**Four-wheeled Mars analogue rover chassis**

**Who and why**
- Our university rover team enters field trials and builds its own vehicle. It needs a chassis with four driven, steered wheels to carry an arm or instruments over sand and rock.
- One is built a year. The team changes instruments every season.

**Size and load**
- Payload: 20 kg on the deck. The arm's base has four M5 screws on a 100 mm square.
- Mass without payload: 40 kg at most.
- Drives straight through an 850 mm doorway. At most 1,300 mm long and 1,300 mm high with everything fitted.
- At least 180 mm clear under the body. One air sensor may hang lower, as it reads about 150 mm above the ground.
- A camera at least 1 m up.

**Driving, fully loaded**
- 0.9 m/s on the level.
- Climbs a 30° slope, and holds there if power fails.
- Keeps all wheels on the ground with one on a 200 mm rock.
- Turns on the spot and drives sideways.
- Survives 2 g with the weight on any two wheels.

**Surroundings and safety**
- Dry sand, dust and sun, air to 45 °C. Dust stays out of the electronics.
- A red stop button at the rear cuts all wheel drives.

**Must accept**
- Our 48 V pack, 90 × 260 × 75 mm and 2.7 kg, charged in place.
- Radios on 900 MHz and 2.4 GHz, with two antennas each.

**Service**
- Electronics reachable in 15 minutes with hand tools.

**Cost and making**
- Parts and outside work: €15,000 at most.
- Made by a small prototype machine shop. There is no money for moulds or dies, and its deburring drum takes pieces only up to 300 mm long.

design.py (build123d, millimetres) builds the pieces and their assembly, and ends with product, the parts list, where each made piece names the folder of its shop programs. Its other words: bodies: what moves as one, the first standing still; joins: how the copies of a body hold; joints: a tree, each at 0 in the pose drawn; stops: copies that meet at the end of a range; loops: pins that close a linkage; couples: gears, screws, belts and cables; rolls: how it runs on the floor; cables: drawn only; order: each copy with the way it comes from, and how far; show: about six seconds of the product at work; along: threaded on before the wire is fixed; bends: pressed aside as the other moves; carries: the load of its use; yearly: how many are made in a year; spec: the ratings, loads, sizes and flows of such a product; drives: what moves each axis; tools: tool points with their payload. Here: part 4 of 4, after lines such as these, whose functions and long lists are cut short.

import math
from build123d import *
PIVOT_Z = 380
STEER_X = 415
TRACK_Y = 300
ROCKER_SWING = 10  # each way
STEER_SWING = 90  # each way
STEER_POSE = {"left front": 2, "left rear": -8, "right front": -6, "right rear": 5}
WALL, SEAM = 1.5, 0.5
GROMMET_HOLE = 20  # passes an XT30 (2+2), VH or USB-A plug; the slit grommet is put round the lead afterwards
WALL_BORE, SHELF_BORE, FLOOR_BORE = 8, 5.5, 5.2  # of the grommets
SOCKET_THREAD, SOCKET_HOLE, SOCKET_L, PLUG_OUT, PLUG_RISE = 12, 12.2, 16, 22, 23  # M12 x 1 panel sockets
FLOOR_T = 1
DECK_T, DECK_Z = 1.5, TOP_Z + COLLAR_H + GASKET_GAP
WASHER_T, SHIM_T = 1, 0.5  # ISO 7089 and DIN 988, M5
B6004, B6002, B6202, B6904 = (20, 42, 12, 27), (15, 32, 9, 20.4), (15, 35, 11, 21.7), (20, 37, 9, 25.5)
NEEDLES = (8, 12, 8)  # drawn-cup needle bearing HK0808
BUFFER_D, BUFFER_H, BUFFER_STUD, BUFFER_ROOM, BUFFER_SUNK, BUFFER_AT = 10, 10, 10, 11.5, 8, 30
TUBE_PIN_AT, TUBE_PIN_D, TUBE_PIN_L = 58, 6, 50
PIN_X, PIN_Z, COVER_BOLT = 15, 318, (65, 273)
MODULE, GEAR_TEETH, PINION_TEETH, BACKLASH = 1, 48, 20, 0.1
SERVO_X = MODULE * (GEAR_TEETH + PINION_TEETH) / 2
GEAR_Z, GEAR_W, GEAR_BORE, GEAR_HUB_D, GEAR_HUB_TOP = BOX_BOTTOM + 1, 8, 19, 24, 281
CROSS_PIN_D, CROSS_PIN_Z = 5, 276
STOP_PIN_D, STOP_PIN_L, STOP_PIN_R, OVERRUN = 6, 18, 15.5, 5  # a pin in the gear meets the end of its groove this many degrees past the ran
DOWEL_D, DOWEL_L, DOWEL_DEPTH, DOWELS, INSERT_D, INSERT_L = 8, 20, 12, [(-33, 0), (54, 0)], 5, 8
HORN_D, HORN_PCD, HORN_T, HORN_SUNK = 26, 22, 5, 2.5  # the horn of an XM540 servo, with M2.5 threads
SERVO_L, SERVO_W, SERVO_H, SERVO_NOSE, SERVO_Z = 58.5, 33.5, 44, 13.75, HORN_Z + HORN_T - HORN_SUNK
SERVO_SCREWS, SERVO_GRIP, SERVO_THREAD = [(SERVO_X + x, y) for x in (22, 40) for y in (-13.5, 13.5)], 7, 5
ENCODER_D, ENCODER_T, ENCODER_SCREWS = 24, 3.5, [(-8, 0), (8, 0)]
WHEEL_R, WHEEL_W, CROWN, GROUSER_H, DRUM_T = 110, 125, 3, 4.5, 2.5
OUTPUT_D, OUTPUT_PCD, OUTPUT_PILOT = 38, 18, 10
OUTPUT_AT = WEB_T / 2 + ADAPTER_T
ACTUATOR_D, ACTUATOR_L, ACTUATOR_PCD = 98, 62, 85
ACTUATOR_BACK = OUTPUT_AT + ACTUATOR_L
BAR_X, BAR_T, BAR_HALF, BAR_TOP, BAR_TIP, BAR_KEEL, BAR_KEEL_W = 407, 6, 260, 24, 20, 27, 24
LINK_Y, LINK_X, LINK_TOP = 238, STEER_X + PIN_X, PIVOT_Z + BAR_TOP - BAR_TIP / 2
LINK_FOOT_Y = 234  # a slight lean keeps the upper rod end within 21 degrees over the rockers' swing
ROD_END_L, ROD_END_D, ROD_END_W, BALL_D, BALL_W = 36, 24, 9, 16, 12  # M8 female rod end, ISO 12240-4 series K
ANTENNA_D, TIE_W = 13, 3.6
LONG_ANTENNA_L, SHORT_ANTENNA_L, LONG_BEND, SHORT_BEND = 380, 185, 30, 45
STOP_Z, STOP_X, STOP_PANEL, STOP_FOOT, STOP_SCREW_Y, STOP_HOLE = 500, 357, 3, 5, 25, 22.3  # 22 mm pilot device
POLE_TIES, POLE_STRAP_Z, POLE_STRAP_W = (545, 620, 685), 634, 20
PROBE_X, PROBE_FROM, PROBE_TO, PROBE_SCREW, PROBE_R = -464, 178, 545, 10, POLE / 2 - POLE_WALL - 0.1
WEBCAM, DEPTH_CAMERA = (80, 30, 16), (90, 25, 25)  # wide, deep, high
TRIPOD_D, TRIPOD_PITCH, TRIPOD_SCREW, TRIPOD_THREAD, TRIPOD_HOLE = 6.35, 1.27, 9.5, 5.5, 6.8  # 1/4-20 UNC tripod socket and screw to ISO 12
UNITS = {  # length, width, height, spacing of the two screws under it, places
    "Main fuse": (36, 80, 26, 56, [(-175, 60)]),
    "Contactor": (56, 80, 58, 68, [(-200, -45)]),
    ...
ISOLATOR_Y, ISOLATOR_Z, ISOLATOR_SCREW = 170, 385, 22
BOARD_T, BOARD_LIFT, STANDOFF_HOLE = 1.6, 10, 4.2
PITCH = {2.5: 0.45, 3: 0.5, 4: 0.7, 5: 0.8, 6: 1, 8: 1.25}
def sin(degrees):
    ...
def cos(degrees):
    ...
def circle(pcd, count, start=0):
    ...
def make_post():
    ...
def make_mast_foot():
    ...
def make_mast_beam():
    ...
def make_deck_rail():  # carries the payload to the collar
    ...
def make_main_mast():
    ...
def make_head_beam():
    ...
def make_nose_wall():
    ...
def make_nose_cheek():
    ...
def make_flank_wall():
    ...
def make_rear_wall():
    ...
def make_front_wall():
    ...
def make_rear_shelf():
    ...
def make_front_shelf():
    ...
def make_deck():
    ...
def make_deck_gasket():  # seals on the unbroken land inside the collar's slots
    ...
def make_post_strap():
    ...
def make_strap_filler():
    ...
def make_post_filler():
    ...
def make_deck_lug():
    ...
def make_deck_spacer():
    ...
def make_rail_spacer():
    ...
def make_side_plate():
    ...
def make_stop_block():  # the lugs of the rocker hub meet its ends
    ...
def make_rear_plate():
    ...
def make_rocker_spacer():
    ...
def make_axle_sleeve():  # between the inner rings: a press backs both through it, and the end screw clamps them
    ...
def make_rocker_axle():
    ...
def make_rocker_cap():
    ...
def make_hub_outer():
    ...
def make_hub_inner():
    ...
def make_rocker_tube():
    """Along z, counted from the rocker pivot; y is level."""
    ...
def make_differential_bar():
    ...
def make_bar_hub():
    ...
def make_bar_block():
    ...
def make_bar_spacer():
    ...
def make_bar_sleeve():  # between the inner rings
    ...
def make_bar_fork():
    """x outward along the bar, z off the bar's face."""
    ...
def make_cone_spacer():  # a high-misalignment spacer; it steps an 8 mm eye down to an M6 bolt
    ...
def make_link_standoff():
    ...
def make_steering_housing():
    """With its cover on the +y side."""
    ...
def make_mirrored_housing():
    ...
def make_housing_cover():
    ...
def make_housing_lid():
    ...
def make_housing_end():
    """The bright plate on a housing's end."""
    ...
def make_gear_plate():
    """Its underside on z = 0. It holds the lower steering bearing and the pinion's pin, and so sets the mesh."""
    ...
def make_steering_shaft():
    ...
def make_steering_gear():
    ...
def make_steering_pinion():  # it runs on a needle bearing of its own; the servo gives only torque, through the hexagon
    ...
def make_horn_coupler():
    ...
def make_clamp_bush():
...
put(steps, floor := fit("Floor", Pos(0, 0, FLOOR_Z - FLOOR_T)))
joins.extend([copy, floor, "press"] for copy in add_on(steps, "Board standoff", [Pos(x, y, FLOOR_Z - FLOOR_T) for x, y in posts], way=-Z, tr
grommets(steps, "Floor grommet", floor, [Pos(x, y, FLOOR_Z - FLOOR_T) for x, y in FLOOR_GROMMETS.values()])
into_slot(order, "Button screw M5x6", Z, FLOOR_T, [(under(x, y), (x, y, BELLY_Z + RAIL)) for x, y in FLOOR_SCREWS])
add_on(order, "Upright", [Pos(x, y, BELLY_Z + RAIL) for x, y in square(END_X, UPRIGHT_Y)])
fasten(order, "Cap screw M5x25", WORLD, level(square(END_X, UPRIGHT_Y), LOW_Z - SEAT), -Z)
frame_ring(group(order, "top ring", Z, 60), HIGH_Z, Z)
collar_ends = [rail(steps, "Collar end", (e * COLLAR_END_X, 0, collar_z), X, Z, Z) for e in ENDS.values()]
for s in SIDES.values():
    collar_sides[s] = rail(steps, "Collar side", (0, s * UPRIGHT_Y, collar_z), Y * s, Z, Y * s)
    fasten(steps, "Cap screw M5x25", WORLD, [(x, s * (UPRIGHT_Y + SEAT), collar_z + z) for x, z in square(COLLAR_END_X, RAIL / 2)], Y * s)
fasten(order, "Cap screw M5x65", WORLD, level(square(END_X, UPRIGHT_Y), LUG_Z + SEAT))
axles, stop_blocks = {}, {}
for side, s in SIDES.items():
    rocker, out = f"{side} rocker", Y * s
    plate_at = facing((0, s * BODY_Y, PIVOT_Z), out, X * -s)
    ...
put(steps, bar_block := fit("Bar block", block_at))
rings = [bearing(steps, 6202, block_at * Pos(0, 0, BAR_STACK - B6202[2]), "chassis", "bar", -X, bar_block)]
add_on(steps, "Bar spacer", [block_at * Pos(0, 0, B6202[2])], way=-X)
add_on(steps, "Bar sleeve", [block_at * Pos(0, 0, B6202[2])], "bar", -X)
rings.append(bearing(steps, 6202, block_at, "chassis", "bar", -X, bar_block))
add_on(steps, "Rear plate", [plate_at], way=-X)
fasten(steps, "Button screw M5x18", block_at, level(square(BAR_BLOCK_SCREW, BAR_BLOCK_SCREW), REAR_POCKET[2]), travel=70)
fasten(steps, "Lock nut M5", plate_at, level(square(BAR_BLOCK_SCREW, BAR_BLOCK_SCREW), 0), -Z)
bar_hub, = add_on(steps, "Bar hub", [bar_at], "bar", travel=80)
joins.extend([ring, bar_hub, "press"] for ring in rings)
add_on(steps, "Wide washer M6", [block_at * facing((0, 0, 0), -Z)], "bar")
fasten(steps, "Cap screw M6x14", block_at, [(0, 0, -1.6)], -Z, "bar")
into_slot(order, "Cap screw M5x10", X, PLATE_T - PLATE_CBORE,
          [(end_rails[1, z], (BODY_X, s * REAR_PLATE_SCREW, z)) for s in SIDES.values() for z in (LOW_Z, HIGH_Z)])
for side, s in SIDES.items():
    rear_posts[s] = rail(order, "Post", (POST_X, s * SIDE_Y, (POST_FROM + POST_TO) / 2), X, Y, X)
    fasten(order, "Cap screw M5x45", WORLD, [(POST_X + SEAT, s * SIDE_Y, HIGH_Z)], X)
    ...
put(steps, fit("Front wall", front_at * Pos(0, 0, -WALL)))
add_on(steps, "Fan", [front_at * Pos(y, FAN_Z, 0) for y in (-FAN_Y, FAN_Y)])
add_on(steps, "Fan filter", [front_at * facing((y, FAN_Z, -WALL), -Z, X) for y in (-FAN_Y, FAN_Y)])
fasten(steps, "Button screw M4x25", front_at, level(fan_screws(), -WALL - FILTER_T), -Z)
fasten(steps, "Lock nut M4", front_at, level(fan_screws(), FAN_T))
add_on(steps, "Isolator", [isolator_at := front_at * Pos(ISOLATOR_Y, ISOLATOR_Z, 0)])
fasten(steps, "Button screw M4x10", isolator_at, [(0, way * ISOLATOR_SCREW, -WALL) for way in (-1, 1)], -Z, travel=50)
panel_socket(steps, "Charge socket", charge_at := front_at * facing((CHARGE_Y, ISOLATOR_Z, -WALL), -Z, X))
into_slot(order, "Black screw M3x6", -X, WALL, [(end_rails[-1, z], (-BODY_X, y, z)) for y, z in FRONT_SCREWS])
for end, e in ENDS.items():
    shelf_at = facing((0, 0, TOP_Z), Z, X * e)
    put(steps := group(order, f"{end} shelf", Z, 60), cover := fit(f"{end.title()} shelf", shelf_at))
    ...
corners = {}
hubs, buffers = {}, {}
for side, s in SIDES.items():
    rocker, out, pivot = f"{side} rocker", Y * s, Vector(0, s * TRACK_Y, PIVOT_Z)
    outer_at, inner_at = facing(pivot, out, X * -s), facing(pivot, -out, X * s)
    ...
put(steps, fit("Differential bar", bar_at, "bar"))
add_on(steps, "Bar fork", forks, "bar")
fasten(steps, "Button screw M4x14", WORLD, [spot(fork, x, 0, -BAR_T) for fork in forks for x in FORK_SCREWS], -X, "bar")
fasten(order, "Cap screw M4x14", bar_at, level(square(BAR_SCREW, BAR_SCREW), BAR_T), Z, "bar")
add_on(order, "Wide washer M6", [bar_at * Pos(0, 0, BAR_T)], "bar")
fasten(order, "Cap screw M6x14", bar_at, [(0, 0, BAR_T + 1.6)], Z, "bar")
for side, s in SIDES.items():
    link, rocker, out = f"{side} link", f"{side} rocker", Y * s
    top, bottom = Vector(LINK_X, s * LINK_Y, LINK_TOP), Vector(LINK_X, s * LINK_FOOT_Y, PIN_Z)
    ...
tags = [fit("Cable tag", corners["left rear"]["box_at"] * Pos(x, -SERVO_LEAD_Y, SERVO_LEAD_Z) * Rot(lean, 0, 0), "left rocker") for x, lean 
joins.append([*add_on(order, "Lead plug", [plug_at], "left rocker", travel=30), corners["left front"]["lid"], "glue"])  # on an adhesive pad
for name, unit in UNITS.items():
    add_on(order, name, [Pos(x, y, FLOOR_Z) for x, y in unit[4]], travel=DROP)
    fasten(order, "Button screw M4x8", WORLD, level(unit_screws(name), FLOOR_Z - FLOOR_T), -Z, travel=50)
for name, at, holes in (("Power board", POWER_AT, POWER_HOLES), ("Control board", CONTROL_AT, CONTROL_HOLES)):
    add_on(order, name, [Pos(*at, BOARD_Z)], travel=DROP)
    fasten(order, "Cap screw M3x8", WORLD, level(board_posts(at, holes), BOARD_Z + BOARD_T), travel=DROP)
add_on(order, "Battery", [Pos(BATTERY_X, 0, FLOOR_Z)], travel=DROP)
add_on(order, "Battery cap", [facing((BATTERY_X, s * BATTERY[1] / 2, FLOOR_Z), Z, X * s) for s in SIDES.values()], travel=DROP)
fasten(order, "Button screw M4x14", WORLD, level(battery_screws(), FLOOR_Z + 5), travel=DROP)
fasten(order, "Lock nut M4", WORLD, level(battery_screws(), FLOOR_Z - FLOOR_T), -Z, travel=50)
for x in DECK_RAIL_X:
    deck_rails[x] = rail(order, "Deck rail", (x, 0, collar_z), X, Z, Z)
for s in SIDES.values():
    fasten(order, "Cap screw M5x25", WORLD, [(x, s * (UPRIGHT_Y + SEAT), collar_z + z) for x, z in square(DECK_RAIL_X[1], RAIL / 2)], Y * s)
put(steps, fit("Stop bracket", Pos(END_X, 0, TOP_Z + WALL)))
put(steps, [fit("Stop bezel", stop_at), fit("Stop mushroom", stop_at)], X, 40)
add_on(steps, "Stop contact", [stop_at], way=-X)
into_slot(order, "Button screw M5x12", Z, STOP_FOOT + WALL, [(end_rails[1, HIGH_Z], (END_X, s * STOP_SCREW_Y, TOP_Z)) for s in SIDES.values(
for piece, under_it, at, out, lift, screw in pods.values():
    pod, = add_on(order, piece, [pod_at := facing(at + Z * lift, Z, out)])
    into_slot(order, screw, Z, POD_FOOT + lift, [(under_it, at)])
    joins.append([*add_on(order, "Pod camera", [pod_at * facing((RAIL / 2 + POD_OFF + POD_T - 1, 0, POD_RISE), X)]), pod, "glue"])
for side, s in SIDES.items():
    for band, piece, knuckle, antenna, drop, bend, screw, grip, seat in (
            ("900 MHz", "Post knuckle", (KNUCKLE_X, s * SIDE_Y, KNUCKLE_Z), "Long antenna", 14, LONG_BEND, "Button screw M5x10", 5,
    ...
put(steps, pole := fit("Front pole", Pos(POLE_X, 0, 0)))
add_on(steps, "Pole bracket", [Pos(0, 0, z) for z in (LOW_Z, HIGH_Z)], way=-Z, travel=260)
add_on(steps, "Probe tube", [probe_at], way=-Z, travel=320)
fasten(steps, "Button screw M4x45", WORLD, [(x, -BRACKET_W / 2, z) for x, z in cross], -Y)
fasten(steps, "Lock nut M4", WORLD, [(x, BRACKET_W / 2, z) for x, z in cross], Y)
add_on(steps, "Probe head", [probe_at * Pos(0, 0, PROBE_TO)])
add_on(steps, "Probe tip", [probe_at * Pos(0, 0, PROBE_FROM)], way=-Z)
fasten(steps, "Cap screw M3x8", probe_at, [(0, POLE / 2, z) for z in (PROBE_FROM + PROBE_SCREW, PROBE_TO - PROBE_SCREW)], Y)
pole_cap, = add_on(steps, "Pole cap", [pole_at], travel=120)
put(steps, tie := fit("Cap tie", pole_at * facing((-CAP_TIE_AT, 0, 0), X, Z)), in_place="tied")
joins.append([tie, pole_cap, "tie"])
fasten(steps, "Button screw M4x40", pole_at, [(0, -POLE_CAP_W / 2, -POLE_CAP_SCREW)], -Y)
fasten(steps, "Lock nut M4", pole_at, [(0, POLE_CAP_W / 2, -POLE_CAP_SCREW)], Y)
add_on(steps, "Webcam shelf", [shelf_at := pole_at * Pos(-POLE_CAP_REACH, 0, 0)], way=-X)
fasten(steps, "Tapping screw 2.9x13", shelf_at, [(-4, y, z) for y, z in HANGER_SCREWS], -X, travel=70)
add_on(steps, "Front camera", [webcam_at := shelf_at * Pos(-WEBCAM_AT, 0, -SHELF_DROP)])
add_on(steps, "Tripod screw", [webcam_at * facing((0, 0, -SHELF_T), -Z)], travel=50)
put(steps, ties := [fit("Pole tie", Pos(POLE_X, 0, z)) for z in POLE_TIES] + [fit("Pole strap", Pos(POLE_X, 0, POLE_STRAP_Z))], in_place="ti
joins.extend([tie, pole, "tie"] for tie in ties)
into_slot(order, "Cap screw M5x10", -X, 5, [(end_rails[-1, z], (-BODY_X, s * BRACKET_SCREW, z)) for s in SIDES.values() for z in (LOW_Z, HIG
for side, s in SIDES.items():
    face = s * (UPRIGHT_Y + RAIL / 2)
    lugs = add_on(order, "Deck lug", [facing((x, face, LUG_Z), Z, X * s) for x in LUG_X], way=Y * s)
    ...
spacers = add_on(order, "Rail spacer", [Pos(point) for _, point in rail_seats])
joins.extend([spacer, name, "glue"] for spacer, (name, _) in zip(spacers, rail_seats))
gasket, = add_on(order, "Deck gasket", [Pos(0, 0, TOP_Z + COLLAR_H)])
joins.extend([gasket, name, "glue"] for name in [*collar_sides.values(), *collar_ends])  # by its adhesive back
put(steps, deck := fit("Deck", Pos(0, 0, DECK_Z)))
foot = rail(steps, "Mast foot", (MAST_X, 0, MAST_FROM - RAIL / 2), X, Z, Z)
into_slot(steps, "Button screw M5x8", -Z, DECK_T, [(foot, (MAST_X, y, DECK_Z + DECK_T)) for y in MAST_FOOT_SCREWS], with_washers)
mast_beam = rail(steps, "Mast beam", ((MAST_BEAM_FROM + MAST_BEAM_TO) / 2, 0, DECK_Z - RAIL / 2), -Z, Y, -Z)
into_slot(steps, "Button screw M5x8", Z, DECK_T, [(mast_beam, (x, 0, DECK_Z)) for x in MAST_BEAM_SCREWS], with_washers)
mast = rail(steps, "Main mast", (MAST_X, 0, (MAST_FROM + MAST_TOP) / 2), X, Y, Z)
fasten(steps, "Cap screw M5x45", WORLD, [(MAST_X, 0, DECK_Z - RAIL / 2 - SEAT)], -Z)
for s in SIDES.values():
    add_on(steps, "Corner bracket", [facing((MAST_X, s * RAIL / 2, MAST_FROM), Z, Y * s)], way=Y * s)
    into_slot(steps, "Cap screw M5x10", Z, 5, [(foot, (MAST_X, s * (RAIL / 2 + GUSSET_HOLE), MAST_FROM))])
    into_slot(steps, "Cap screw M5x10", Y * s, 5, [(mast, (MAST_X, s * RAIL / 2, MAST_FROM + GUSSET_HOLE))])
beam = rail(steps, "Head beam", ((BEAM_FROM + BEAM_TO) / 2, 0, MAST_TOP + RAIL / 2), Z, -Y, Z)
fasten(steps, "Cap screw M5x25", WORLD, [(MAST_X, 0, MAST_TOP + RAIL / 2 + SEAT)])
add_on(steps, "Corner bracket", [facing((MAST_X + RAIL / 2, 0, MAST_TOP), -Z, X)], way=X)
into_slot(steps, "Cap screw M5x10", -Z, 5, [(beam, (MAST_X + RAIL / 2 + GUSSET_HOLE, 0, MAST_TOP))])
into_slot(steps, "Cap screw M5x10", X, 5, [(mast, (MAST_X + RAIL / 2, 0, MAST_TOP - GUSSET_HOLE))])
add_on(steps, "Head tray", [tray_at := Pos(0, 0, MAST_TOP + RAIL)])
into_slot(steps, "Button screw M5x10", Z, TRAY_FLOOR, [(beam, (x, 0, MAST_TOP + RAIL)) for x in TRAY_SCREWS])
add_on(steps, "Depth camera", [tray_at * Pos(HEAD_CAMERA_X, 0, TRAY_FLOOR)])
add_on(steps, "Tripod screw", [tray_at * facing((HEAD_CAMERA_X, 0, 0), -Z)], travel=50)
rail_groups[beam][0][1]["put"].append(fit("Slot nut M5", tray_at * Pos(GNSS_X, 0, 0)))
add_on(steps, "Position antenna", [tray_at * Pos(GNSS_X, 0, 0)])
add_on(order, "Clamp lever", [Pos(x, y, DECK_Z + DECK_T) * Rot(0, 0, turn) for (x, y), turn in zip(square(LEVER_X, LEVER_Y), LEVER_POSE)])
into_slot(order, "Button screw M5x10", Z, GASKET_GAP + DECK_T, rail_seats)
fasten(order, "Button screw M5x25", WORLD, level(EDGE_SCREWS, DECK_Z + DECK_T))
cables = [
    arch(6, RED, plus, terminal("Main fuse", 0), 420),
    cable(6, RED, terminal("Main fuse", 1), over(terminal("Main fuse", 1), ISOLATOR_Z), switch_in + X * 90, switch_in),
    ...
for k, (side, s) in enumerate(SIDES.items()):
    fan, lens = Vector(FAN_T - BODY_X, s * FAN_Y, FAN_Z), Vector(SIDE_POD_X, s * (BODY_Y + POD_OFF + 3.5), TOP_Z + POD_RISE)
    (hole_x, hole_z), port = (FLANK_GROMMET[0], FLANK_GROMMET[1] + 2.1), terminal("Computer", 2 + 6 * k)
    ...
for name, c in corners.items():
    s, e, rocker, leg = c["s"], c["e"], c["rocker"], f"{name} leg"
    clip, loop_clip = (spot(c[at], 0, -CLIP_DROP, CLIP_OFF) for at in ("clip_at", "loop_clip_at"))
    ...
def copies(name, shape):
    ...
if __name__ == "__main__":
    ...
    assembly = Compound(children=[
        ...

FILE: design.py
        *copies("Bearing 6004 outer ring", make_outer_ring(B6004)),  # Bearing 6004 outer ring
        *copies("Bearing 6004 inner ring", make_inner_ring(B6004)),  # Bearing 6004 inner ring
        *copies("Rocker spacer", make_rocker_spacer()),  # Rocker spacer
        *copies("Axle sleeve", make_axle_sleeve()),  # Axle sleeve
        *copies("Side plate", make_side_plate()),  # Side plate
        *copies("Stop block", make_stop_block()),  # Stop block
        *copies("Rocker axle", make_rocker_axle()),  # Rocker axle
        *copies("Bar block", make_bar_block()),  # Bar block
        *copies("Bearing 6202 outer ring", make_outer_ring(B6202)),  # Bearing 6202 outer ring
        *copies("Bearing 6202 inner ring", make_inner_ring(B6202)),  # Bearing 6202 inner ring
        *copies("Bar spacer", make_bar_spacer()),  # Bar spacer
        *copies("Bar sleeve", make_bar_sleeve()),  # Bar sleeve
        *copies("Rear plate", make_rear_plate()),  # Rear plate
        *copies("Bar hub", make_bar_hub()),  # Bar hub
        *copies("Post", make_post()),  # Post
        *copies("Post strap", make_post_strap()),  # Post strap
        *copies("Strap filler", make_strap_filler()),  # Strap filler
        *copies("Post filler", make_post_filler()),  # Post filler
        *copies("Nose wall", make_nose_wall()),  # Nose wall
        *copies("Nose cheek", make_nose_cheek()),  # Nose cheek
        *copies("Flank wall", make_flank_wall()),  # Flank wall
        *copies("Wall grommet", make_grommet(WALL, WALL_BORE)),  # Wall grommet
        *copies("Shelf grommet", make_grommet(WALL, SHELF_BORE)),  # Shelf grommet
        *copies("Rear wall", make_rear_wall()),  # Rear wall
        *copies("Front wall", make_front_wall()),  # Front wall
        *copies("Fan", make_fan()),  # Fan
        *copies("Fan filter", make_fan_filter()),  # Fan filter
        *copies("Isolator", make_isolator()),  # Isolator
        *copies("Front shelf", make_front_shelf()),  # Front shelf
        *copies("Rear shelf", make_rear_shelf()),  # Rear shelf
        *copies("Charge socket", make_panel_socket(angled=False)),  # Charge socket
        *copies("Camera socket", make_panel_socket()),  # Camera socket
        *copies("Antenna socket", make_panel_socket()),  # Antenna socket
        *copies("Probe socket", make_panel_socket()),  # Probe socket
        *copies("Hub inner", make_hub_inner()),  # Hub inner
        *copies("Rubber buffer", make_buffer()),  # Rubber buffer
        *copies("Rocker tube", make_rocker_tube()),  # Rocker tube
        *copies("Tube pin", make_pin(TUBE_PIN_D, TUBE_PIN_L)),  # Tube pin
        *copies("Hub outer", make_hub_outer()),  # Hub outer
        *copies("Steering housing", make_steering_housing()),  # Steering housing
        *copies("Insert M4x8", make_insert()),  # Insert M4x8
        *copies("Gear plate", make_gear_plate()),  # Gear plate
        *copies("Hardened dowel", make_pin(DOWEL_D, DOWEL_L)),  # Hardened dowel
        *copies("Bearing 6904 outer ring", make_outer_ring(B6904)),  # Bearing 6904 outer ring
        *copies("Bearing 6904 inner ring", make_inner_ring(B6904)),  # Bearing 6904 inner ring
        *copies("Bearing 6002 outer ring", make_outer_ring(B6002)),  # Bearing 6002 outer ring
        *copies("Bearing 6002 inner ring", make_inner_ring(B6002)),  # Bearing 6002 inner ring
        *copies("Steering shaft", make_steering_shaft()),  # Steering shaft
        *copies("Steering gear", make_steering_gear()),  # Steering gear
        *copies("Stop pin", make_pin(STOP_PIN_D, STOP_PIN_L)),  # Stop pin
        *copies("Cross pin", make_pin(CROSS_PIN_D, GEAR_HUB_D)),  # Cross pin
        *copies("Magnet screw", make_magnet_screw()),  # Magnet screw
        *copies("Steering encoder", make_encoder()),  # Steering encoder
        *copies("Servo case", make_servo_case()),  # Servo case
        *copies("Servo horn", make_servo_horn()),  # Servo horn
        *copies("Steering pinion", make_steering_pinion()),  # Steering pinion
        *copies("Needle bearing", make_ring(NEEDLES[1], NEEDLES[0] + 0.03, NEEDLES[2])),  # Needle bearing
        *copies("Thrust shim", make_ring(14, DOWEL_D + 0.1, SHIM_T)),  # Thrust shim
        *copies("Horn coupler", make_horn_coupler()),  # Horn coupler
        *copies("Housing end", make_housing_end()),  # Housing end
        *copies("Front housing cover", make_housing_cover()),  # Front housing cover
        *copies("Housing lid", make_housing_lid()),  # Housing lid
        *copies("Leg", make_leg()),  # Leg
        *copies("Clamp bush", make_clamp_bush()),  # Clamp bush
        *copies("Actuator case", make_actuator_case()),  # Actuator case
        *copies("Actuator output", make_actuator_output()),  # Actuator output
        *copies("Hub adapter", make_hub_adapter()),  # Hub adapter
        *copies("Wheel", make_wheel()),  # Wheel
        *copies("Leg tie", make_leg_tie()),  # Leg tie
        *copies("Cable clip", make_cable_clip(5.3)),  # Cable clip
        *copies("Loop clip", make_cable_clip(3.2)),  # Loop clip
        *copies("Tube tie", make_tube_tie()),  # Tube tie
        *copies("Mirrored housing", make_mirrored_housing()),  # Mirrored housing
        *copies("Rear housing cover", make_housing_cover()),  # Rear housing cover
        *copies("Rocker cap", make_rocker_cap()),  # Rocker cap
        *copies("Differential bar", make_differential_bar()),  # Differential bar
        *copies("Bar fork", make_bar_fork()),  # Bar fork
        *copies("Link stud", make_link_stud()),  # Link stud
        *copies("Rod end", make_rod_end()),  # Rod end
        *copies("Rod end ball", make_rod_end_ball()),  # Rod end ball
        *copies("Cone spacer", make_cone_spacer()),  # Cone spacer
        *copies("Link standoff", make_link_standoff()),  # Link standoff
        *copies("Cable tag", make_cable_tag()),  # Cable tag
        *copies("Lead plug", make_lead_plug()),  # Lead plug
        *copies("Main fuse", make_unit("Main fuse")),  # Main fuse
        *copies("Contactor", make_unit("Contactor")),  # Contactor
        *copies("Converter", make_unit("Converter", fins=9)),  # Converter
        *copies("Computer", make_unit("Computer", fins=14)),  # Computer
        *copies("Radio", make_unit("Radio")),  # Radio
        *copies("Position receiver", make_unit("Position receiver")),  # Position receiver
        *copies("Inertial sensor", make_unit("Inertial sensor")),  # Inertial sensor
        *copies("Brake resistor", make_unit("Brake resistor", fins=6)),  # Brake resistor
        *copies("Power board", make_power_board()),  # Power board
        *copies("Control board", make_control_board()),  # Control board
        *copies("Battery", make_battery()),  # Battery
        *copies("Battery cap", make_battery_cap()),  # Battery cap
        *copies("Stop bracket", make_stop_bracket()),  # Stop bracket
        *copies("Stop bezel", make_stop_bezel()),  # Stop bezel
        *copies("Stop mushroom", make_stop_mushroom()),  # Stop mushroom
        *copies("Stop contact", make_stop_contact()),  # Stop contact
        *copies("Rear camera pod", make_camera_pod()),  # Rear camera pod
        *copies("Pod camera", make_pod_camera()),  # Pod camera
        *copies("Side camera pod", make_camera_pod()),  # Side camera pod
        *copies("Post knuckle", make_post_knuckle()),  # Post knuckle
        *copies("Antenna arm", make_antenna_arm()),  # Antenna arm
        *copies("Long antenna", make_antenna(LONG_ANTENNA_L, ANTENNA_D - 2, LONG_BEND)),  # Long antenna
        *copies("Antenna tie", make_antenna_tie()),  # Antenna tie
        *copies("Antenna strut", make_antenna_strut()),  # Antenna strut
        *copies("Short antenna", make_antenna(SHORT_ANTENNA_L, 7, SHORT_BEND)),  # Short antenna
        *copies("Front pole", make_front_pole()),  # Front pole
        *copies("Pole bracket", make_pole_bracket()),  # Pole bracket
        *copies("Probe tube", make_probe_tube()),  # Probe tube
        *copies("Probe head", make_probe_head()),  # Probe head
        *copies("Probe tip", make_probe_tip()),  # Probe tip
        *copies("Pole cap", make_pole_cap()),  # Pole cap
        *copies("Cap tie", make_cap_tie()),  # Cap tie
        *copies("Webcam shelf", make_webcam_shelf()),  # Webcam shelf
        *copies("Front camera", make_bar_camera(*WEBCAM)),  # Front camera
        *copies("Pole tie", make_pole_tie(TIE_W)),  # Pole tie
        *copies("Pole strap", make_pole_tie(POLE_STRAP_W)),  # Pole strap
        *copies("Deck lug", make_deck_lug()),  # Deck lug
        *copies("Shim", make_ring(10, 5, SHIM_T)),  # Shim
        *copies("Deck spacer", make_deck_spacer()),  # Deck spacer
        *copies("Rail spacer", make_rail_spacer()),  # Rail spacer
        *copies("Deck gasket", make_deck_gasket()),  # Deck gasket
        *copies("Deck", make_deck()),  # Deck
        *copies("Mast foot", make_mast_foot()),  # Mast foot
        *copies("Mast beam", make_mast_beam()),  # Mast beam
        *copies("Deck rail", make_deck_rail()),  # Deck rail
        *copies("Main mast", make_main_mast()),  # Main mast
        *copies("Corner bracket", make_gusset()),  # Corner bracket
        *copies("Head beam", make_head_beam()),  # Head beam
        *copies("Head tray", make_head_tray()),  # Head tray
        *copies("Depth camera", make_bar_camera(*DEPTH_CAMERA)),  # Depth camera
        *copies("Position antenna", make_position_antenna()),  # Position antenna
        *copies("Clamp lever", make_clamp_lever()),  # Clamp lever
        *copies("Black screw M3x6", make_button_screw(3, 6)),  # Black screw M3x6
        *copies("Black screw M4x12", make_button_screw(4, 12)),  # Black screw M4x12
        *copies("Button screw M4x10", make_button_screw(4, 10)),  # Button screw M4x10
        *copies("Button screw M4x14", make_button_screw(4, 14)),  # Button screw M4x14
        *copies("Button screw M4x22", make_button_screw(4, 22)),  # Button screw M4x22
        *copies("Button screw M4x25", make_button_screw(4, 25)),  # Button screw M4x25
        *copies("Button screw M4x40", make_button_screw(4, 40)),  # Button screw M4x40
        *copies("Button screw M4x45", make_button_screw(4, 45)),  # Button screw M4x45
        *copies("Button screw M4x8", make_button_screw(4, 8)),  # Button screw M4x8
        *copies("Button screw M5x10", make_button_screw(5, 10)),  # Button screw M5x10
        *copies("Button screw M5x12", make_button_screw(5, 12)),  # Button screw M5x12
        *copies("Button screw M5x18", make_button_screw(5, 18)),  # Button screw M5x18
        *copies("Button screw M5x22", make_button_screw(5, 22)),  # Button screw M5x22
        *copies("Button screw M5x25", make_button_screw(5, 25)),  # Button screw M5x25
        *copies("Button screw M5x6", make_button_screw(5, 6)),  # Button screw M5x6
        *copies("Button screw M5x8", make_button_screw(5, 8)),  # Button screw M5x8
        *copies("Button screw M6x55", make_button_screw(6, 55)),  # Button screw M6x55
        *copies("Cap screw M2.5x4", make_cap_screw(2.5, 4)),  # Cap screw M2.5x4
        *copies("Cap screw M2.5x6", make_cap_screw(2.5, 6)),  # Cap screw M2.5x6
        *copies("Cap screw M2.5x12", make_cap_screw(2.5, 12)),  # Cap screw M2.5x12
        *copies("Cap screw M3x8", make_cap_screw(3, 8)),  # Cap screw M3x8
        *copies("Cap screw M4x12", make_cap_screw(4, 12)),  # Cap screw M4x12
        *copies("Cap screw M4x14", make_cap_screw(4, 14)),  # Cap screw M4x14
        *copies("Cap screw M4x25", make_cap_screw(4, 25)),  # Cap screw M4x25
        *copies("Cap screw M4x50", make_cap_screw(4, 50)),  # Cap screw M4x50
        *copies("Cap screw M5x10", make_cap_screw(5, 10)),  # Cap screw M5x10
        *copies("Cap screw M5x14", make_cap_screw(5, 14)),  # Cap screw M5x14
        *copies("Cap screw M5x20", make_cap_screw(5, 20)),  # Cap screw M5x20
        *copies("Cap screw M5x25", make_cap_screw(5, 25)),  # Cap screw M5x25
        *copies("Cap screw M5x45", make_cap_screw(5, 45)),  # Cap screw M5x45
        *copies("Cap screw M5x55", make_cap_screw(5, 55)),  # Cap screw M5x55
        *copies("Cap screw M5x65", make_cap_screw(5, 65)),  # Cap screw M5x65
        *copies("Cap screw M6x14", make_cap_screw(6, 14)),  # Cap screw M6x14
        *copies("Cap screw M8x16", make_cap_screw(8, 16)),  # Cap screw M8x16
        *copies("Cap screw M8x20", make_cap_screw(8, 20)),  # Cap screw M8x20
        *copies("Link screw M6x110", make_cap_screw(6, 110)),  # Link screw M6x110
        *copies("Link screw M6x45", make_cap_screw(6, 45)),  # Link screw M6x45
        *copies("Lock nut M4", make_lock_nut(4)),  # Lock nut M4
        *copies("Lock nut M5", make_lock_nut(5)),  # Lock nut M5
        *copies("Lock nut M6", make_lock_nut(6)),  # Lock nut M6
        *copies("Slot nut M3", make_slot_nut(3)),  # Slot nut M3
        *copies("Slot nut M5", make_slot_nut(5)),  # Slot nut M5

        *copies("Tapping screw 2.9x13", make_tapping_screw(13)),  # Tapping screw 2.9x13
        *copies("Tapping screw 2.9x9.5", make_tapping_screw(9.5)),  # Tapping screw 2.9x9.5
        *copies("Thin nut M8", make_thin_nut(8, 13, 4)),  # Thin nut M8
        *copies("Thin nut M12x1", make_thin_nut(SOCKET_THREAD, 18, 6)),  # Thin nut M12x1
        *copies("Tripod screw", make_button_screw(TRIPOD_D, TRIPOD_SCREW)),  # Tripod screw
        *copies("Washer M5", make_ring(10, 5.3, WASHER_T)),  # Washer M5
        *copies("Wide washer M2.5", make_ring(8, 2.7, 0.8)),  # Wide washer M2.5
        *copies("Wide washer M6", make_ring(18, 6.4, 1.6)),  # Wide washer M6
        *copies("Wide washer M8", make_ring(24, 8.4, 2)),  # Wide washer M8
    ])


# ---------------------------------------------------------------- the product
def made(name, material, finish, folder=None):
    return {name: {"folder": folder or name.lower().replace(" ", "_"), "material": material, "finish": finish}}


def bought(name, what, finish, **more):
    return {name: {"bought": what, "finish": finish, **more}}


def thread(d, start, end, male=False, pitch=None):
    return {"male": male, "d": d, "pitch": pitch or PITCH[d], "from": list(start), "to": list(end)}


def tapped(d, spots, start, end):
    return [thread(d, (x, y, start), (x, y, end)) for x, y in spots]


def bay_unit(name, what, finish, grams):
    return bought(name, what, finish, grams=grams, threads=tapped(4, [(0, way * UNITS[name][3] / 2) for way in (-1, 1)], 0, 8))


ALU, PROFILE, SHEET = "aluminium 6061-T6", "aluminium 6063-T6", "aluminium 5052-H32"
BRIGHT, DARK, JET, ORANGE = "aluminium", "#1c1d20 paint", "#1e1f22 plastic", "#f0561e plastic"
ACTUATOR = "flat brushless actuator 48 V 18 Nm rated 53 Nm peak, 9:1 planetary, output flange with three drive pins, spring-applied brake 12 Nm at the output, magnetic encoder and CAN driver with brake output, 98 x 74"
SERVO = "RS-485 bus servo XM540-W270, 12 V 10.6 Nm 30 rpm, 272:1, absolute magnetic encoder, 58.5 x 33.5 x 44"
TRIPOD = [thread(TRIPOD_D, (0, 0, 0), (0, 0, TRIPOD_THREAD), pitch=TRIPOD_PITCH)]
ROD_END, STOP = "rod end M8 female, 8 mm eye", "emergency stop button 22 mm, 40 mm mushroom, twist release"
# Stainless screws are A2-70, link screws class 12.9. Screws in metal threads take thread locker; those through the polycarbonate have a nylon patch.
STANDARDS = {"Cap screw": ("ISO4762", "stainless steel"), "Button screw": ("ISO7380", "stainless steel"), "Black screw": ("ISO7380", "blackened steel"),
             "Link screw": ("ISO4762", "blackened steel"), "Washer": ("ISO7089", "stainless steel"),
             "Insert": ("INSERT", "brass"), "Tapping screw": ("TAPPING", "stainless steel"), "Lock nut": ("ISO10511", "stainless steel"), "Thin nut": ("ISO4035", "stainless steel")}

pieces = {}
for entry in [
    *[made(name, PROFILE, BRIGHT) for name in ("Side rail", "End rail", "Cross rail", "Upright", "Post", "Mast foot", "Mast beam", "Deck rail", "Main mast", "Head beam", "Front pole")],
    *[made(name, PROFILE, DARK) for name in ("Collar side", "Collar end")],
    made("Probe tube", PROFILE, "#8d918f paint"),
    *[made(name, "PC", "#212327 plastic") for name in ("Nose wall", "Nose cheek", "Flank wall", "Rear wall", "Front wall", "Rear shelf", "Front shelf")],
    *[made(name, SHEET, BRIGHT) for name in ("Floor", "Deck", "Post strap", "Housing lid", "Housing end")],
    made("Front housing cover", SHEET, "#9aa0a8 paint", "housing_cover"),
    made("Rear housing cover", SHEET, DARK, "housing_cover"),
    made("Deck gasket", "foam", "black rubber"),
    *[made(name, ALU, BRIGHT) for name in ("Side plate", "Rear plate", "Differential bar", "Deck spacer", "Rocker cartridge", "Rocker spacer", "Bar spacer", "Bar hub",
                                           "Hub adapter", "Link standoff", "Rail spacer", "Axle sleeve", "Bar sleeve", "Clamp bush", "Strap filler", "Post filler")],
    *[made(name, "aluminium 7075-T6", BRIGHT) for name in ("Rocker axle", "Steering shaft")],
    *[made(name, ALU, DARK) for name in ("Deck lug", "Stop block", "Rocker tube", "Rocker cap", "Bar block", "Bar fork", "Gear plate")],
    made("Cone spacer", "stainless steel 303", "stainless steel"),
    *[made(name, "case-hardening steel 16MnCr5", "blackened steel") for name in ("Steering gear", "Steering pinion")],
    made("Horn coupler", "steel C45", "blackened steel"),
    made("Wheel", "PA12", "#ead7a6 plastic"),
    *[made(name, "PA12", JET) for name in ("Leg", "Steering housing", "Mirrored housing", "Hub outer", "Hub inner", "Pole bracket")],
    *[made(name, "PETG", ORANGE) for name in ("Antenna arm", "Antenna strut", "Post knuckle")],
    *[made(name, "PETG", JET) for name in ("Stop bracket", "Webcam shelf", "Battery cap")],
    made("Side camera pod", "PA12", JET, "camera_pod"),
    made("Rear camera pod", "PA12", "#8c8e92 plastic", "camera_pod"),
    made("Pole cap", "PA12", "#b9b7b2 plastic"),
    made("Head tray", "PETG", "#4a4c54 plastic"),
    *[made(name, "FR4", "green plastic") for name in ("Power board", "Control board")],

    *[bought(name, f"{standard} {name.split()[-1]}", finish) for name in places for kind, (standard, finish) in STANDARDS.items() if name.startswith(kind)],
    *[bought(f"Slot nut M{d}", f"sliding slot nut M{d} with spring ball, 20 series slot 6", "zinc steel", material="steel", grams=2, threads=tapped(d, [(0, 0)], -0.6, -5)) for d in (3, 5)],
    *[bought(f"Bearing {number} {ring} ring", f"BEARING {number}", "steel") for number in (6002, 6004) for ring in ("inner", "outer")],
    *[bought(f"Bearing 6202 {ring} ring", "sealed ball bearing 6202-2RS, 15 x 35 x 11", "steel", material="steel", grams=grams) for ring, grams in (("inner", 14), ("outer", 31))],
    *[bought(f"Bearing 6904 {ring} ring", "sealed ball bearing 6904-2RS, 20 x 37 x 9", "steel", material="steel", grams=grams) for ring, grams in (("inner", 12), ("outer", 25))],
    bought("Needle bearing", "drawn-cup needle bearing HK0808, 8 x 12 x 8", "steel", material="steel", grams=3),
    bought("Hardened dowel", f"hardened and ground dowel pin ISO 8734 {DOWEL_D} x {DOWEL_L}", "steel", material="bearing steel 100Cr6", grams=8),
    bought("Stop pin", f"hardened and ground dowel pin ISO 8734 {STOP_PIN_D} x {STOP_PIN_L}", "steel", material="bearing steel 100Cr6", grams=4),
    bought("Cross pin", f"ISO2338 {CROSS_PIN_D}x{GEAR_HUB_D}", "steel"),
    bought("Thrust shim", "shim washer DIN 988 8 x 14 x 0.5", "steel", material="steel", grams=0.4),
    bought("Wide washer M2.5", "wide washer DIN 9021 2.7 x 8 x 0.8", "stainless steel", material="stainless steel", grams=0.3),
    bought("Magnet screw", "hexagon screw M6 x 14 with a diametric encoder magnet in its head", "stainless steel", material="stainless steel", grams=6,
           threads=[thread(6, (0, 0, 0), (0, 0, -14), True)]),
    bought("Steering encoder", "absolute magnetic encoder module, 14 bit, RS-485, 12 V 0.2 W, 24 x 3.5", JET, grams=4, threads=tapped(2.5, ENCODER_SCREWS, 0, -ENCODER_T)),
    bought("Wide washer M8", "wide washer ISO 7093 8.4 x 24 x 2", "stainless steel", material="stainless steel", grams=6),
    bought("Wide washer M6", "wide washer ISO 7093 6.4 x 18 x 1.6", "stainless steel", material="stainless steel", grams=3),
    bought("Shim", "shim washer DIN 988 5 x 10 x 0.5", "stainless steel", material="stainless steel", grams=0.2),
    bought("Tripod screw", "button head screw 1/4-20 UNC x 3/8", "stainless steel", material="stainless steel", grams=3,
           threads=[thread(TRIPOD_D, (0, 0, 0), (0, 0, -TRIPOD_SCREW), True, TRIPOD_PITCH)]),
    bought("Tube pin", f"ISO2338 {TUBE_PIN_D}x{TUBE_PIN_L}", "steel"),
    bought("Link stud", "ROD M8x32", "stainless steel"),
    bought("Board standoff", f"STANDOFF M3x{BOARD_LIFT}", "zinc steel"),
    bought("Rod end", ROD_END, "zinc steel", material="steel", grams=32, threads=tapped(8, [(0, 0)], -ROD_END_L, 17 - ROD_END_L)),
    bought("Rod end ball", ROD_END, "chrome", material="steel", grams=10),
    bought("Rubber buffer", "rubber buffer 10 x 10 with M4 x 10 stud", "black rubber", material="rubber NR", grams=2,
           threads=[thread(4, (0, 0, 0), (0, 0, -BUFFER_STUD), True, -PITCH[4])]),  # the stud forms its thread in the nylon
    *[bought(f"{where} grommet", f"slit membrane grommet for leads to {bore:g} mm, hole {GROMMET_HOLE}, panel {panel:g}", "black rubber", material="rubber EPDM", grams=2)
      for where, bore, panel in (("Wall", WALL_BORE, WALL), ("Shelf", SHELF_BORE, WALL), ("Floor", FLOOR_BORE, FLOOR_T))],
    *[bought(f"{use} socket", f"sealed panel socket M12 x 1, {kind}", JET, grams=grams, threads=[thread(SOCKET_THREAD, (0, 0, 0), (0, 0, -SOCKET_L), True, 1)])
      for use, kind, grams in (("Charge", "keyed, 63 V 12 A, with dust cap", 15), ("Camera", "USB, with angled plug", 22), ("Antenna", "coaxial, with angled plug", 22),
                               ("Probe", "4 pins, with angled plug", 22))],
    *[bought(name, f"nylon P-clip for 5 mm cable, hole {d}", JET, material="PA6", grams=1) for name, d in (("Cable clip", 5.3), ("Loop clip", 3.2))],
    bought("Tube tie", "cable tie 3.6 x 150", JET, material="PA6", grams=1, flexible=True),
    bought("Antenna tie", "cable tie 3.6 x 100", JET, material="PA6", grams=1, flexible=True),
    bought("Leg tie", "cable tie 3.6 x 220", JET, material="PA6", grams=1, flexible=True),
    bought("Pole tie", "cable tie 3.6 x 150", JET, material="PA6", grams=1, flexible=True),
    bought("Cap tie", "cable tie 3.6 x 150", JET, material="PA6", grams=1, flexible=True),
    bought("Pole strap", "hook-and-loop cable strap 20 x 150", JET, material="PA6", grams=2, flexible=True),
    bought("Cable tag", "wrap-round flag label for 3.5 mm cable", "white plastic", material="PVC", grams=1, flexible=True),
    bought("Lead plug", "in-line plug and socket, 2 + 2 poles, 15 A", "#e0a526 plastic", material="PA6", grams=4),
    bought("Corner bracket", "cast corner bracket 36 x 36 x 18, 20 series", BRIGHT, material="aluminium A380", grams=22),
    bought("Clamp lever", "adjustable clamping lever M5 x 20", "#d9622b paint", material="zinc", grams=35, threads=[thread(5, (0, 0, 0), (0, 0, -20), True)]),
    bought("Actuator case", ACTUATOR, "#25272b paint", material="aluminium", grams=970, threads=tapped(4, circle(ACTUATOR_PCD, 6), ACTUATOR_BACK, ACTUATOR_BACK - 9)),
    bought("Actuator output", ACTUATOR, "steel", material="steel", grams=120, threads=tapped(4, circle(OUTPUT_PCD, 6), OUTPUT_AT, OUTPUT_AT + 9)),
    bought("Servo case", SERVO, BRIGHT, material="aluminium", grams=155, threads=tapped(2.5, SERVO_SCREWS, SERVO_Z, SERVO_Z + SERVO_THREAD)),
    bought("Servo horn", SERVO, "steel", material="steel", grams=10, threads=tapped(2.5, circle(HORN_PCD, 8), 0, HORN_T)),
    bought("Battery", "lithium-ion battery 48 V 10 Ah 480 Wh with BMS protection and thermistor, 60 A, and a fused 5 A charge port", "blue plastic", grams=2700),
    bay_unit("Main fuse", "bolt-down fuse 58 V 50 A in its holder", JET, 60),
    bay_unit("Contactor", "DC contactor 100 A, coil 48 V 3 W", JET, 190),
    bay_unit("Converter", "DC-DC converter 48 V to 12 V 20 A", BRIGHT, 270),
    bay_unit("Computer", "embedded computer 12 V 25 W with heat sink, USB and Ethernet", "#3a3c40 paint", 450),
    bay_unit("Radio", "two-antenna Ethernet radio module 12 V 6 W, 900 MHz or 2.4 GHz", "white plastic", 110),
    bay_unit("Position receiver", "USB satellite positioning receiver 5 V 0.5 W", "red plastic", 35),
    bay_unit("Inertial sensor", "USB inertial measurement unit 5 V 0.3 W", ORANGE, 20),
    bay_unit("Brake resistor", "aluminium-clad wirewound resistor 15 ohm 100 W", BRIGHT, 100),
    bought("Isolator", "battery isolator switch 48 V 100 A, panel mount", "red plastic", grams=120, threads=tapped(4, [(0, -ISOLATOR_SCREW), (0, ISOLATOR_SCREW)], 0, 9)),
    bought("Fan", "fan 60 x 60 x 15, 12 V 1.5 W", JET, grams=35),
    bought("Fan filter", "dust filter for a 60 mm fan, foam in a frame", JET, grams=6),
    bought("Stop mushroom", STOP, "#c2303c plastic", grams=15),
    bought("Stop bezel", STOP, "chrome", grams=25, threads=[thread(22, (0, 0, 0), (0, 0, -14), True, 1.5)]),
    bought("Stop contact", "switch contact block, normally closed, 60 V 2 A, with M22 collar", JET, grams=25, threads=[thread(22, (0, 0, -STOP_PANEL), (0, 0, -16), False, 1.5)]),
    bought("Pod camera", "flush-mount USB camera 5 V 0.8 W, 18 mm barrel", "black plastic", grams=12),
    bought("Front camera", "USB camera 5 V 1.5 W, 80 x 30 x 16", "#2b2e36 plastic", grams=60, threads=TRIPOD),
    bought("Depth camera", "USB depth camera 5 V 3 W, 90 x 25 x 25", "#8c8e92 paint", grams=75, threads=TRIPOD),
    bought("Position antenna", "satellite positioning antenna with M5 stud", JET, grams=45, threads=[thread(5, (0, 0, 0), (0, 0, -5), True)]),
    bought("Long antenna", "900 MHz dipole antenna with elbow and SMA plug", JET, grams=50),
    bought("Short antenna", "2.4 GHz dipole antenna with elbow and SMA plug", JET, grams=22),
    bought("Probe head", "air sensor transmitter head 12 V 0.5 W, RS-485", "#7d8385 paint", grams=120, threads=[thread(3, (0, PROBE_R, -PROBE_SCREW), (0, PROBE_R - 9, -PROBE_SCREW))]),
    bought("Probe tip", "air temperature and humidity sensor tip", "blackened steel", grams=30, threads=[thread(3, (0, PROBE_R, PROBE_SCREW), (0, PROBE_R - 9, PROBE_SCREW))]),
]:
    pieces.update(entry)

BAR_SWING = round(math.degrees(math.asin(LINK_X * sin(ROCKER_SWING) / LINK_Y)), 1)
# No clamp holds a rocker: the ground sets it, and the bar keeps the body at the mean angle of the two
joints = [{"name": f"{side} rocker", "type": "hinge", "on": "chassis", "moves": f"{side} rocker", "at": [0, s * TRACK_Y, PIVOT_Z], "axis": [0, 1, 0],
           "range": [-ROCKER_SWING, ROCKER_SWING], "holds_by": "load"} for side, s in SIDES.items()]
joints.append({"name": "bar", "type": "hinge", "on": "chassis", "moves": "bar", "at": [BAR_X, 0, PIVOT_Z], "axis": [1, 0, 0], "range": [-BAR_SWING, BAR_SWING]})
joints += [{"name": f"{side} link", "type": "ball", "on": "bar", "moves": f"{side} link", "at": [LINK_X, s * LINK_Y, LINK_TOP], "axis": [0, 0, 1], "range": [-25, 25]} for side, s in SIDES.items()]
# The steering range is the controller's, read by the encoder over the shaft; the stop pin meets the end of its groove just beyond it
drives, couples = [], []
for name, c in corners.items():
    turn = STEER_POSE[name]
    joints += [
        {"name": f"{name} steering", "type": "hinge", "on": c["rocker"], "moves": f"{name} leg", "at": listed(spot(c["box_at"], 0, 0, GEAR_Z)), "axis": [0, 0, 1],
         "range": [-STEER_SWING - turn, STEER_SWING - turn]},
        {"name": f"{name} servo", "type": "hinge", "on": c["rocker"], "moves": f"{name} pinion", "at": listed(spot(c["box_at"], SERVO_X, 0, GEAR_Z)), "axis": [0, 0, 1]},
        {"name": f"{name} wheel", "type": "hinge", "on": f"{name} leg", "moves": f"{name} wheel", "at": listed(spot(c["leg_at"], 0, 0, WHEEL_R)), "axis": [sin(turn), -cos(turn), 0]}]
    couples.append({"follows": f"{name} servo", "drive": f"{name} steering", "ratio": -GEAR_TEETH / PINION_TEETH, "between": c["gears"]})
    drives += [{"joint": f"{name} steering", "by": c["servo"], "rated": 6, "peak": 24, "speed": 75, "brake": False},
               {"joint": f"{name} wheel", "by": c["actuator"], "rated": 18, "peak": 53, "speed": 540, "brake": True}]


def steered(angle_of):
    return {f"{name} steering": angle_of(c) - STEER_POSE[name] for name, c in corners.items()}


SPIN_TURN = round(math.degrees(math.atan2(STEER_X, TRACK_Y)))

product = {
    "name": "Four-wheel steered Mars rover chassis",
    "yearly": 1,
    "pieces": pieces,
    "bodies": bodies,
    "joins": joins,
    "joints": joints,
    "loops": [{"between": [f"{side} link", f"{side} rocker"], "type": "ball", "at": [LINK_X, s * LINK_FOOT_Y, PIN_Z], "axis": [0, 1, 0]} for side, s in SIDES.items()],
    "stops": [{"joint": f"{side} rocker", "at": way * ROCKER_SWING, "between": [hubs[side], stop_blocks[side]]} for side in SIDES for way in (-1, 1)],
    "bends": [[buffer, stop_blocks[side]] for side in SIDES for buffer in buffers[side]],
    "couples": couples,
    "drives": drives,
    "rolls": {"along": [-1, 0, 0], "wheels": [[f"{name} wheel", c["wheel"]] for name, c in corners.items()]},
    "tools": [{"on": deck, "at": [0, 0, DECK_Z + DECK_T], "payload_kg": 20}],
    "carries": [{"on": [deck], "newtons": 200}],
    # Rails: pack 48 V 60 A -> 50 A fuse -> isolator -> power board -> contactor -> motor bus, 48 V 45 A, on the power board.
    # Charge socket in the front wall, 54.6 V 5 A -> the pack's fused charge port, with the isolator off.
    # Motor bus -> four 15 A fuses -> XT30 and CAN plugs -> drive cables through the floor -> wheel actuators (driver, encoder and brake inside).
    # Motor bus -> chopper, on above 56 V -> brake resistor, 210 W for seconds: it takes the braking current when the pack can't.
    # Motor bus -> 7.5 A fuse -> servo converter, 12 V 20 A -> control board -> four 5 A fuses -> servo cables (12 V, RS-485) -> steering servos -> steering encoders.
    # Pack side of the power board -> 3 A fuse -> a second such converter, loaded to 4.5 A -> control board -> computer; 2 A fuse -> radios, fans; 0.5 A fuses -> microcontroller, probe.
    # Computer USB, 5 V 3 A -> five cameras, inertial sensor, position receiver, microcontroller; Ethernet -> radios -> four antenna leads.
    # The stop button's closed contact feeds the contactor coil and the precharge switch: pressing it cuts all eight motors, and the brakes close.
    # The coil is on only while the microcontroller pulses it; precharge is on for 0.5 s at most. After a stop, both wait for the operator's reset.
    "cables": cables,
    "order": order,
    "show": [
        {"move": steered(lambda c: 0), "seconds": 0.2},
        {"move": {"roll": 700}, "seconds": 1.2},
        {"move": steered(lambda c: -c["s"] * c["e"] * SPIN_TURN), "seconds": 0.8},
        {"move": steered(lambda c: STEER_SWING), "seconds": 2},
        {"move": steered(lambda c: 0), "seconds": 1.2},
        {"move": {"roll": 0}, "seconds": 1.2},
    ],
    "spec": {"grams": 34500, "volts": 48},
}
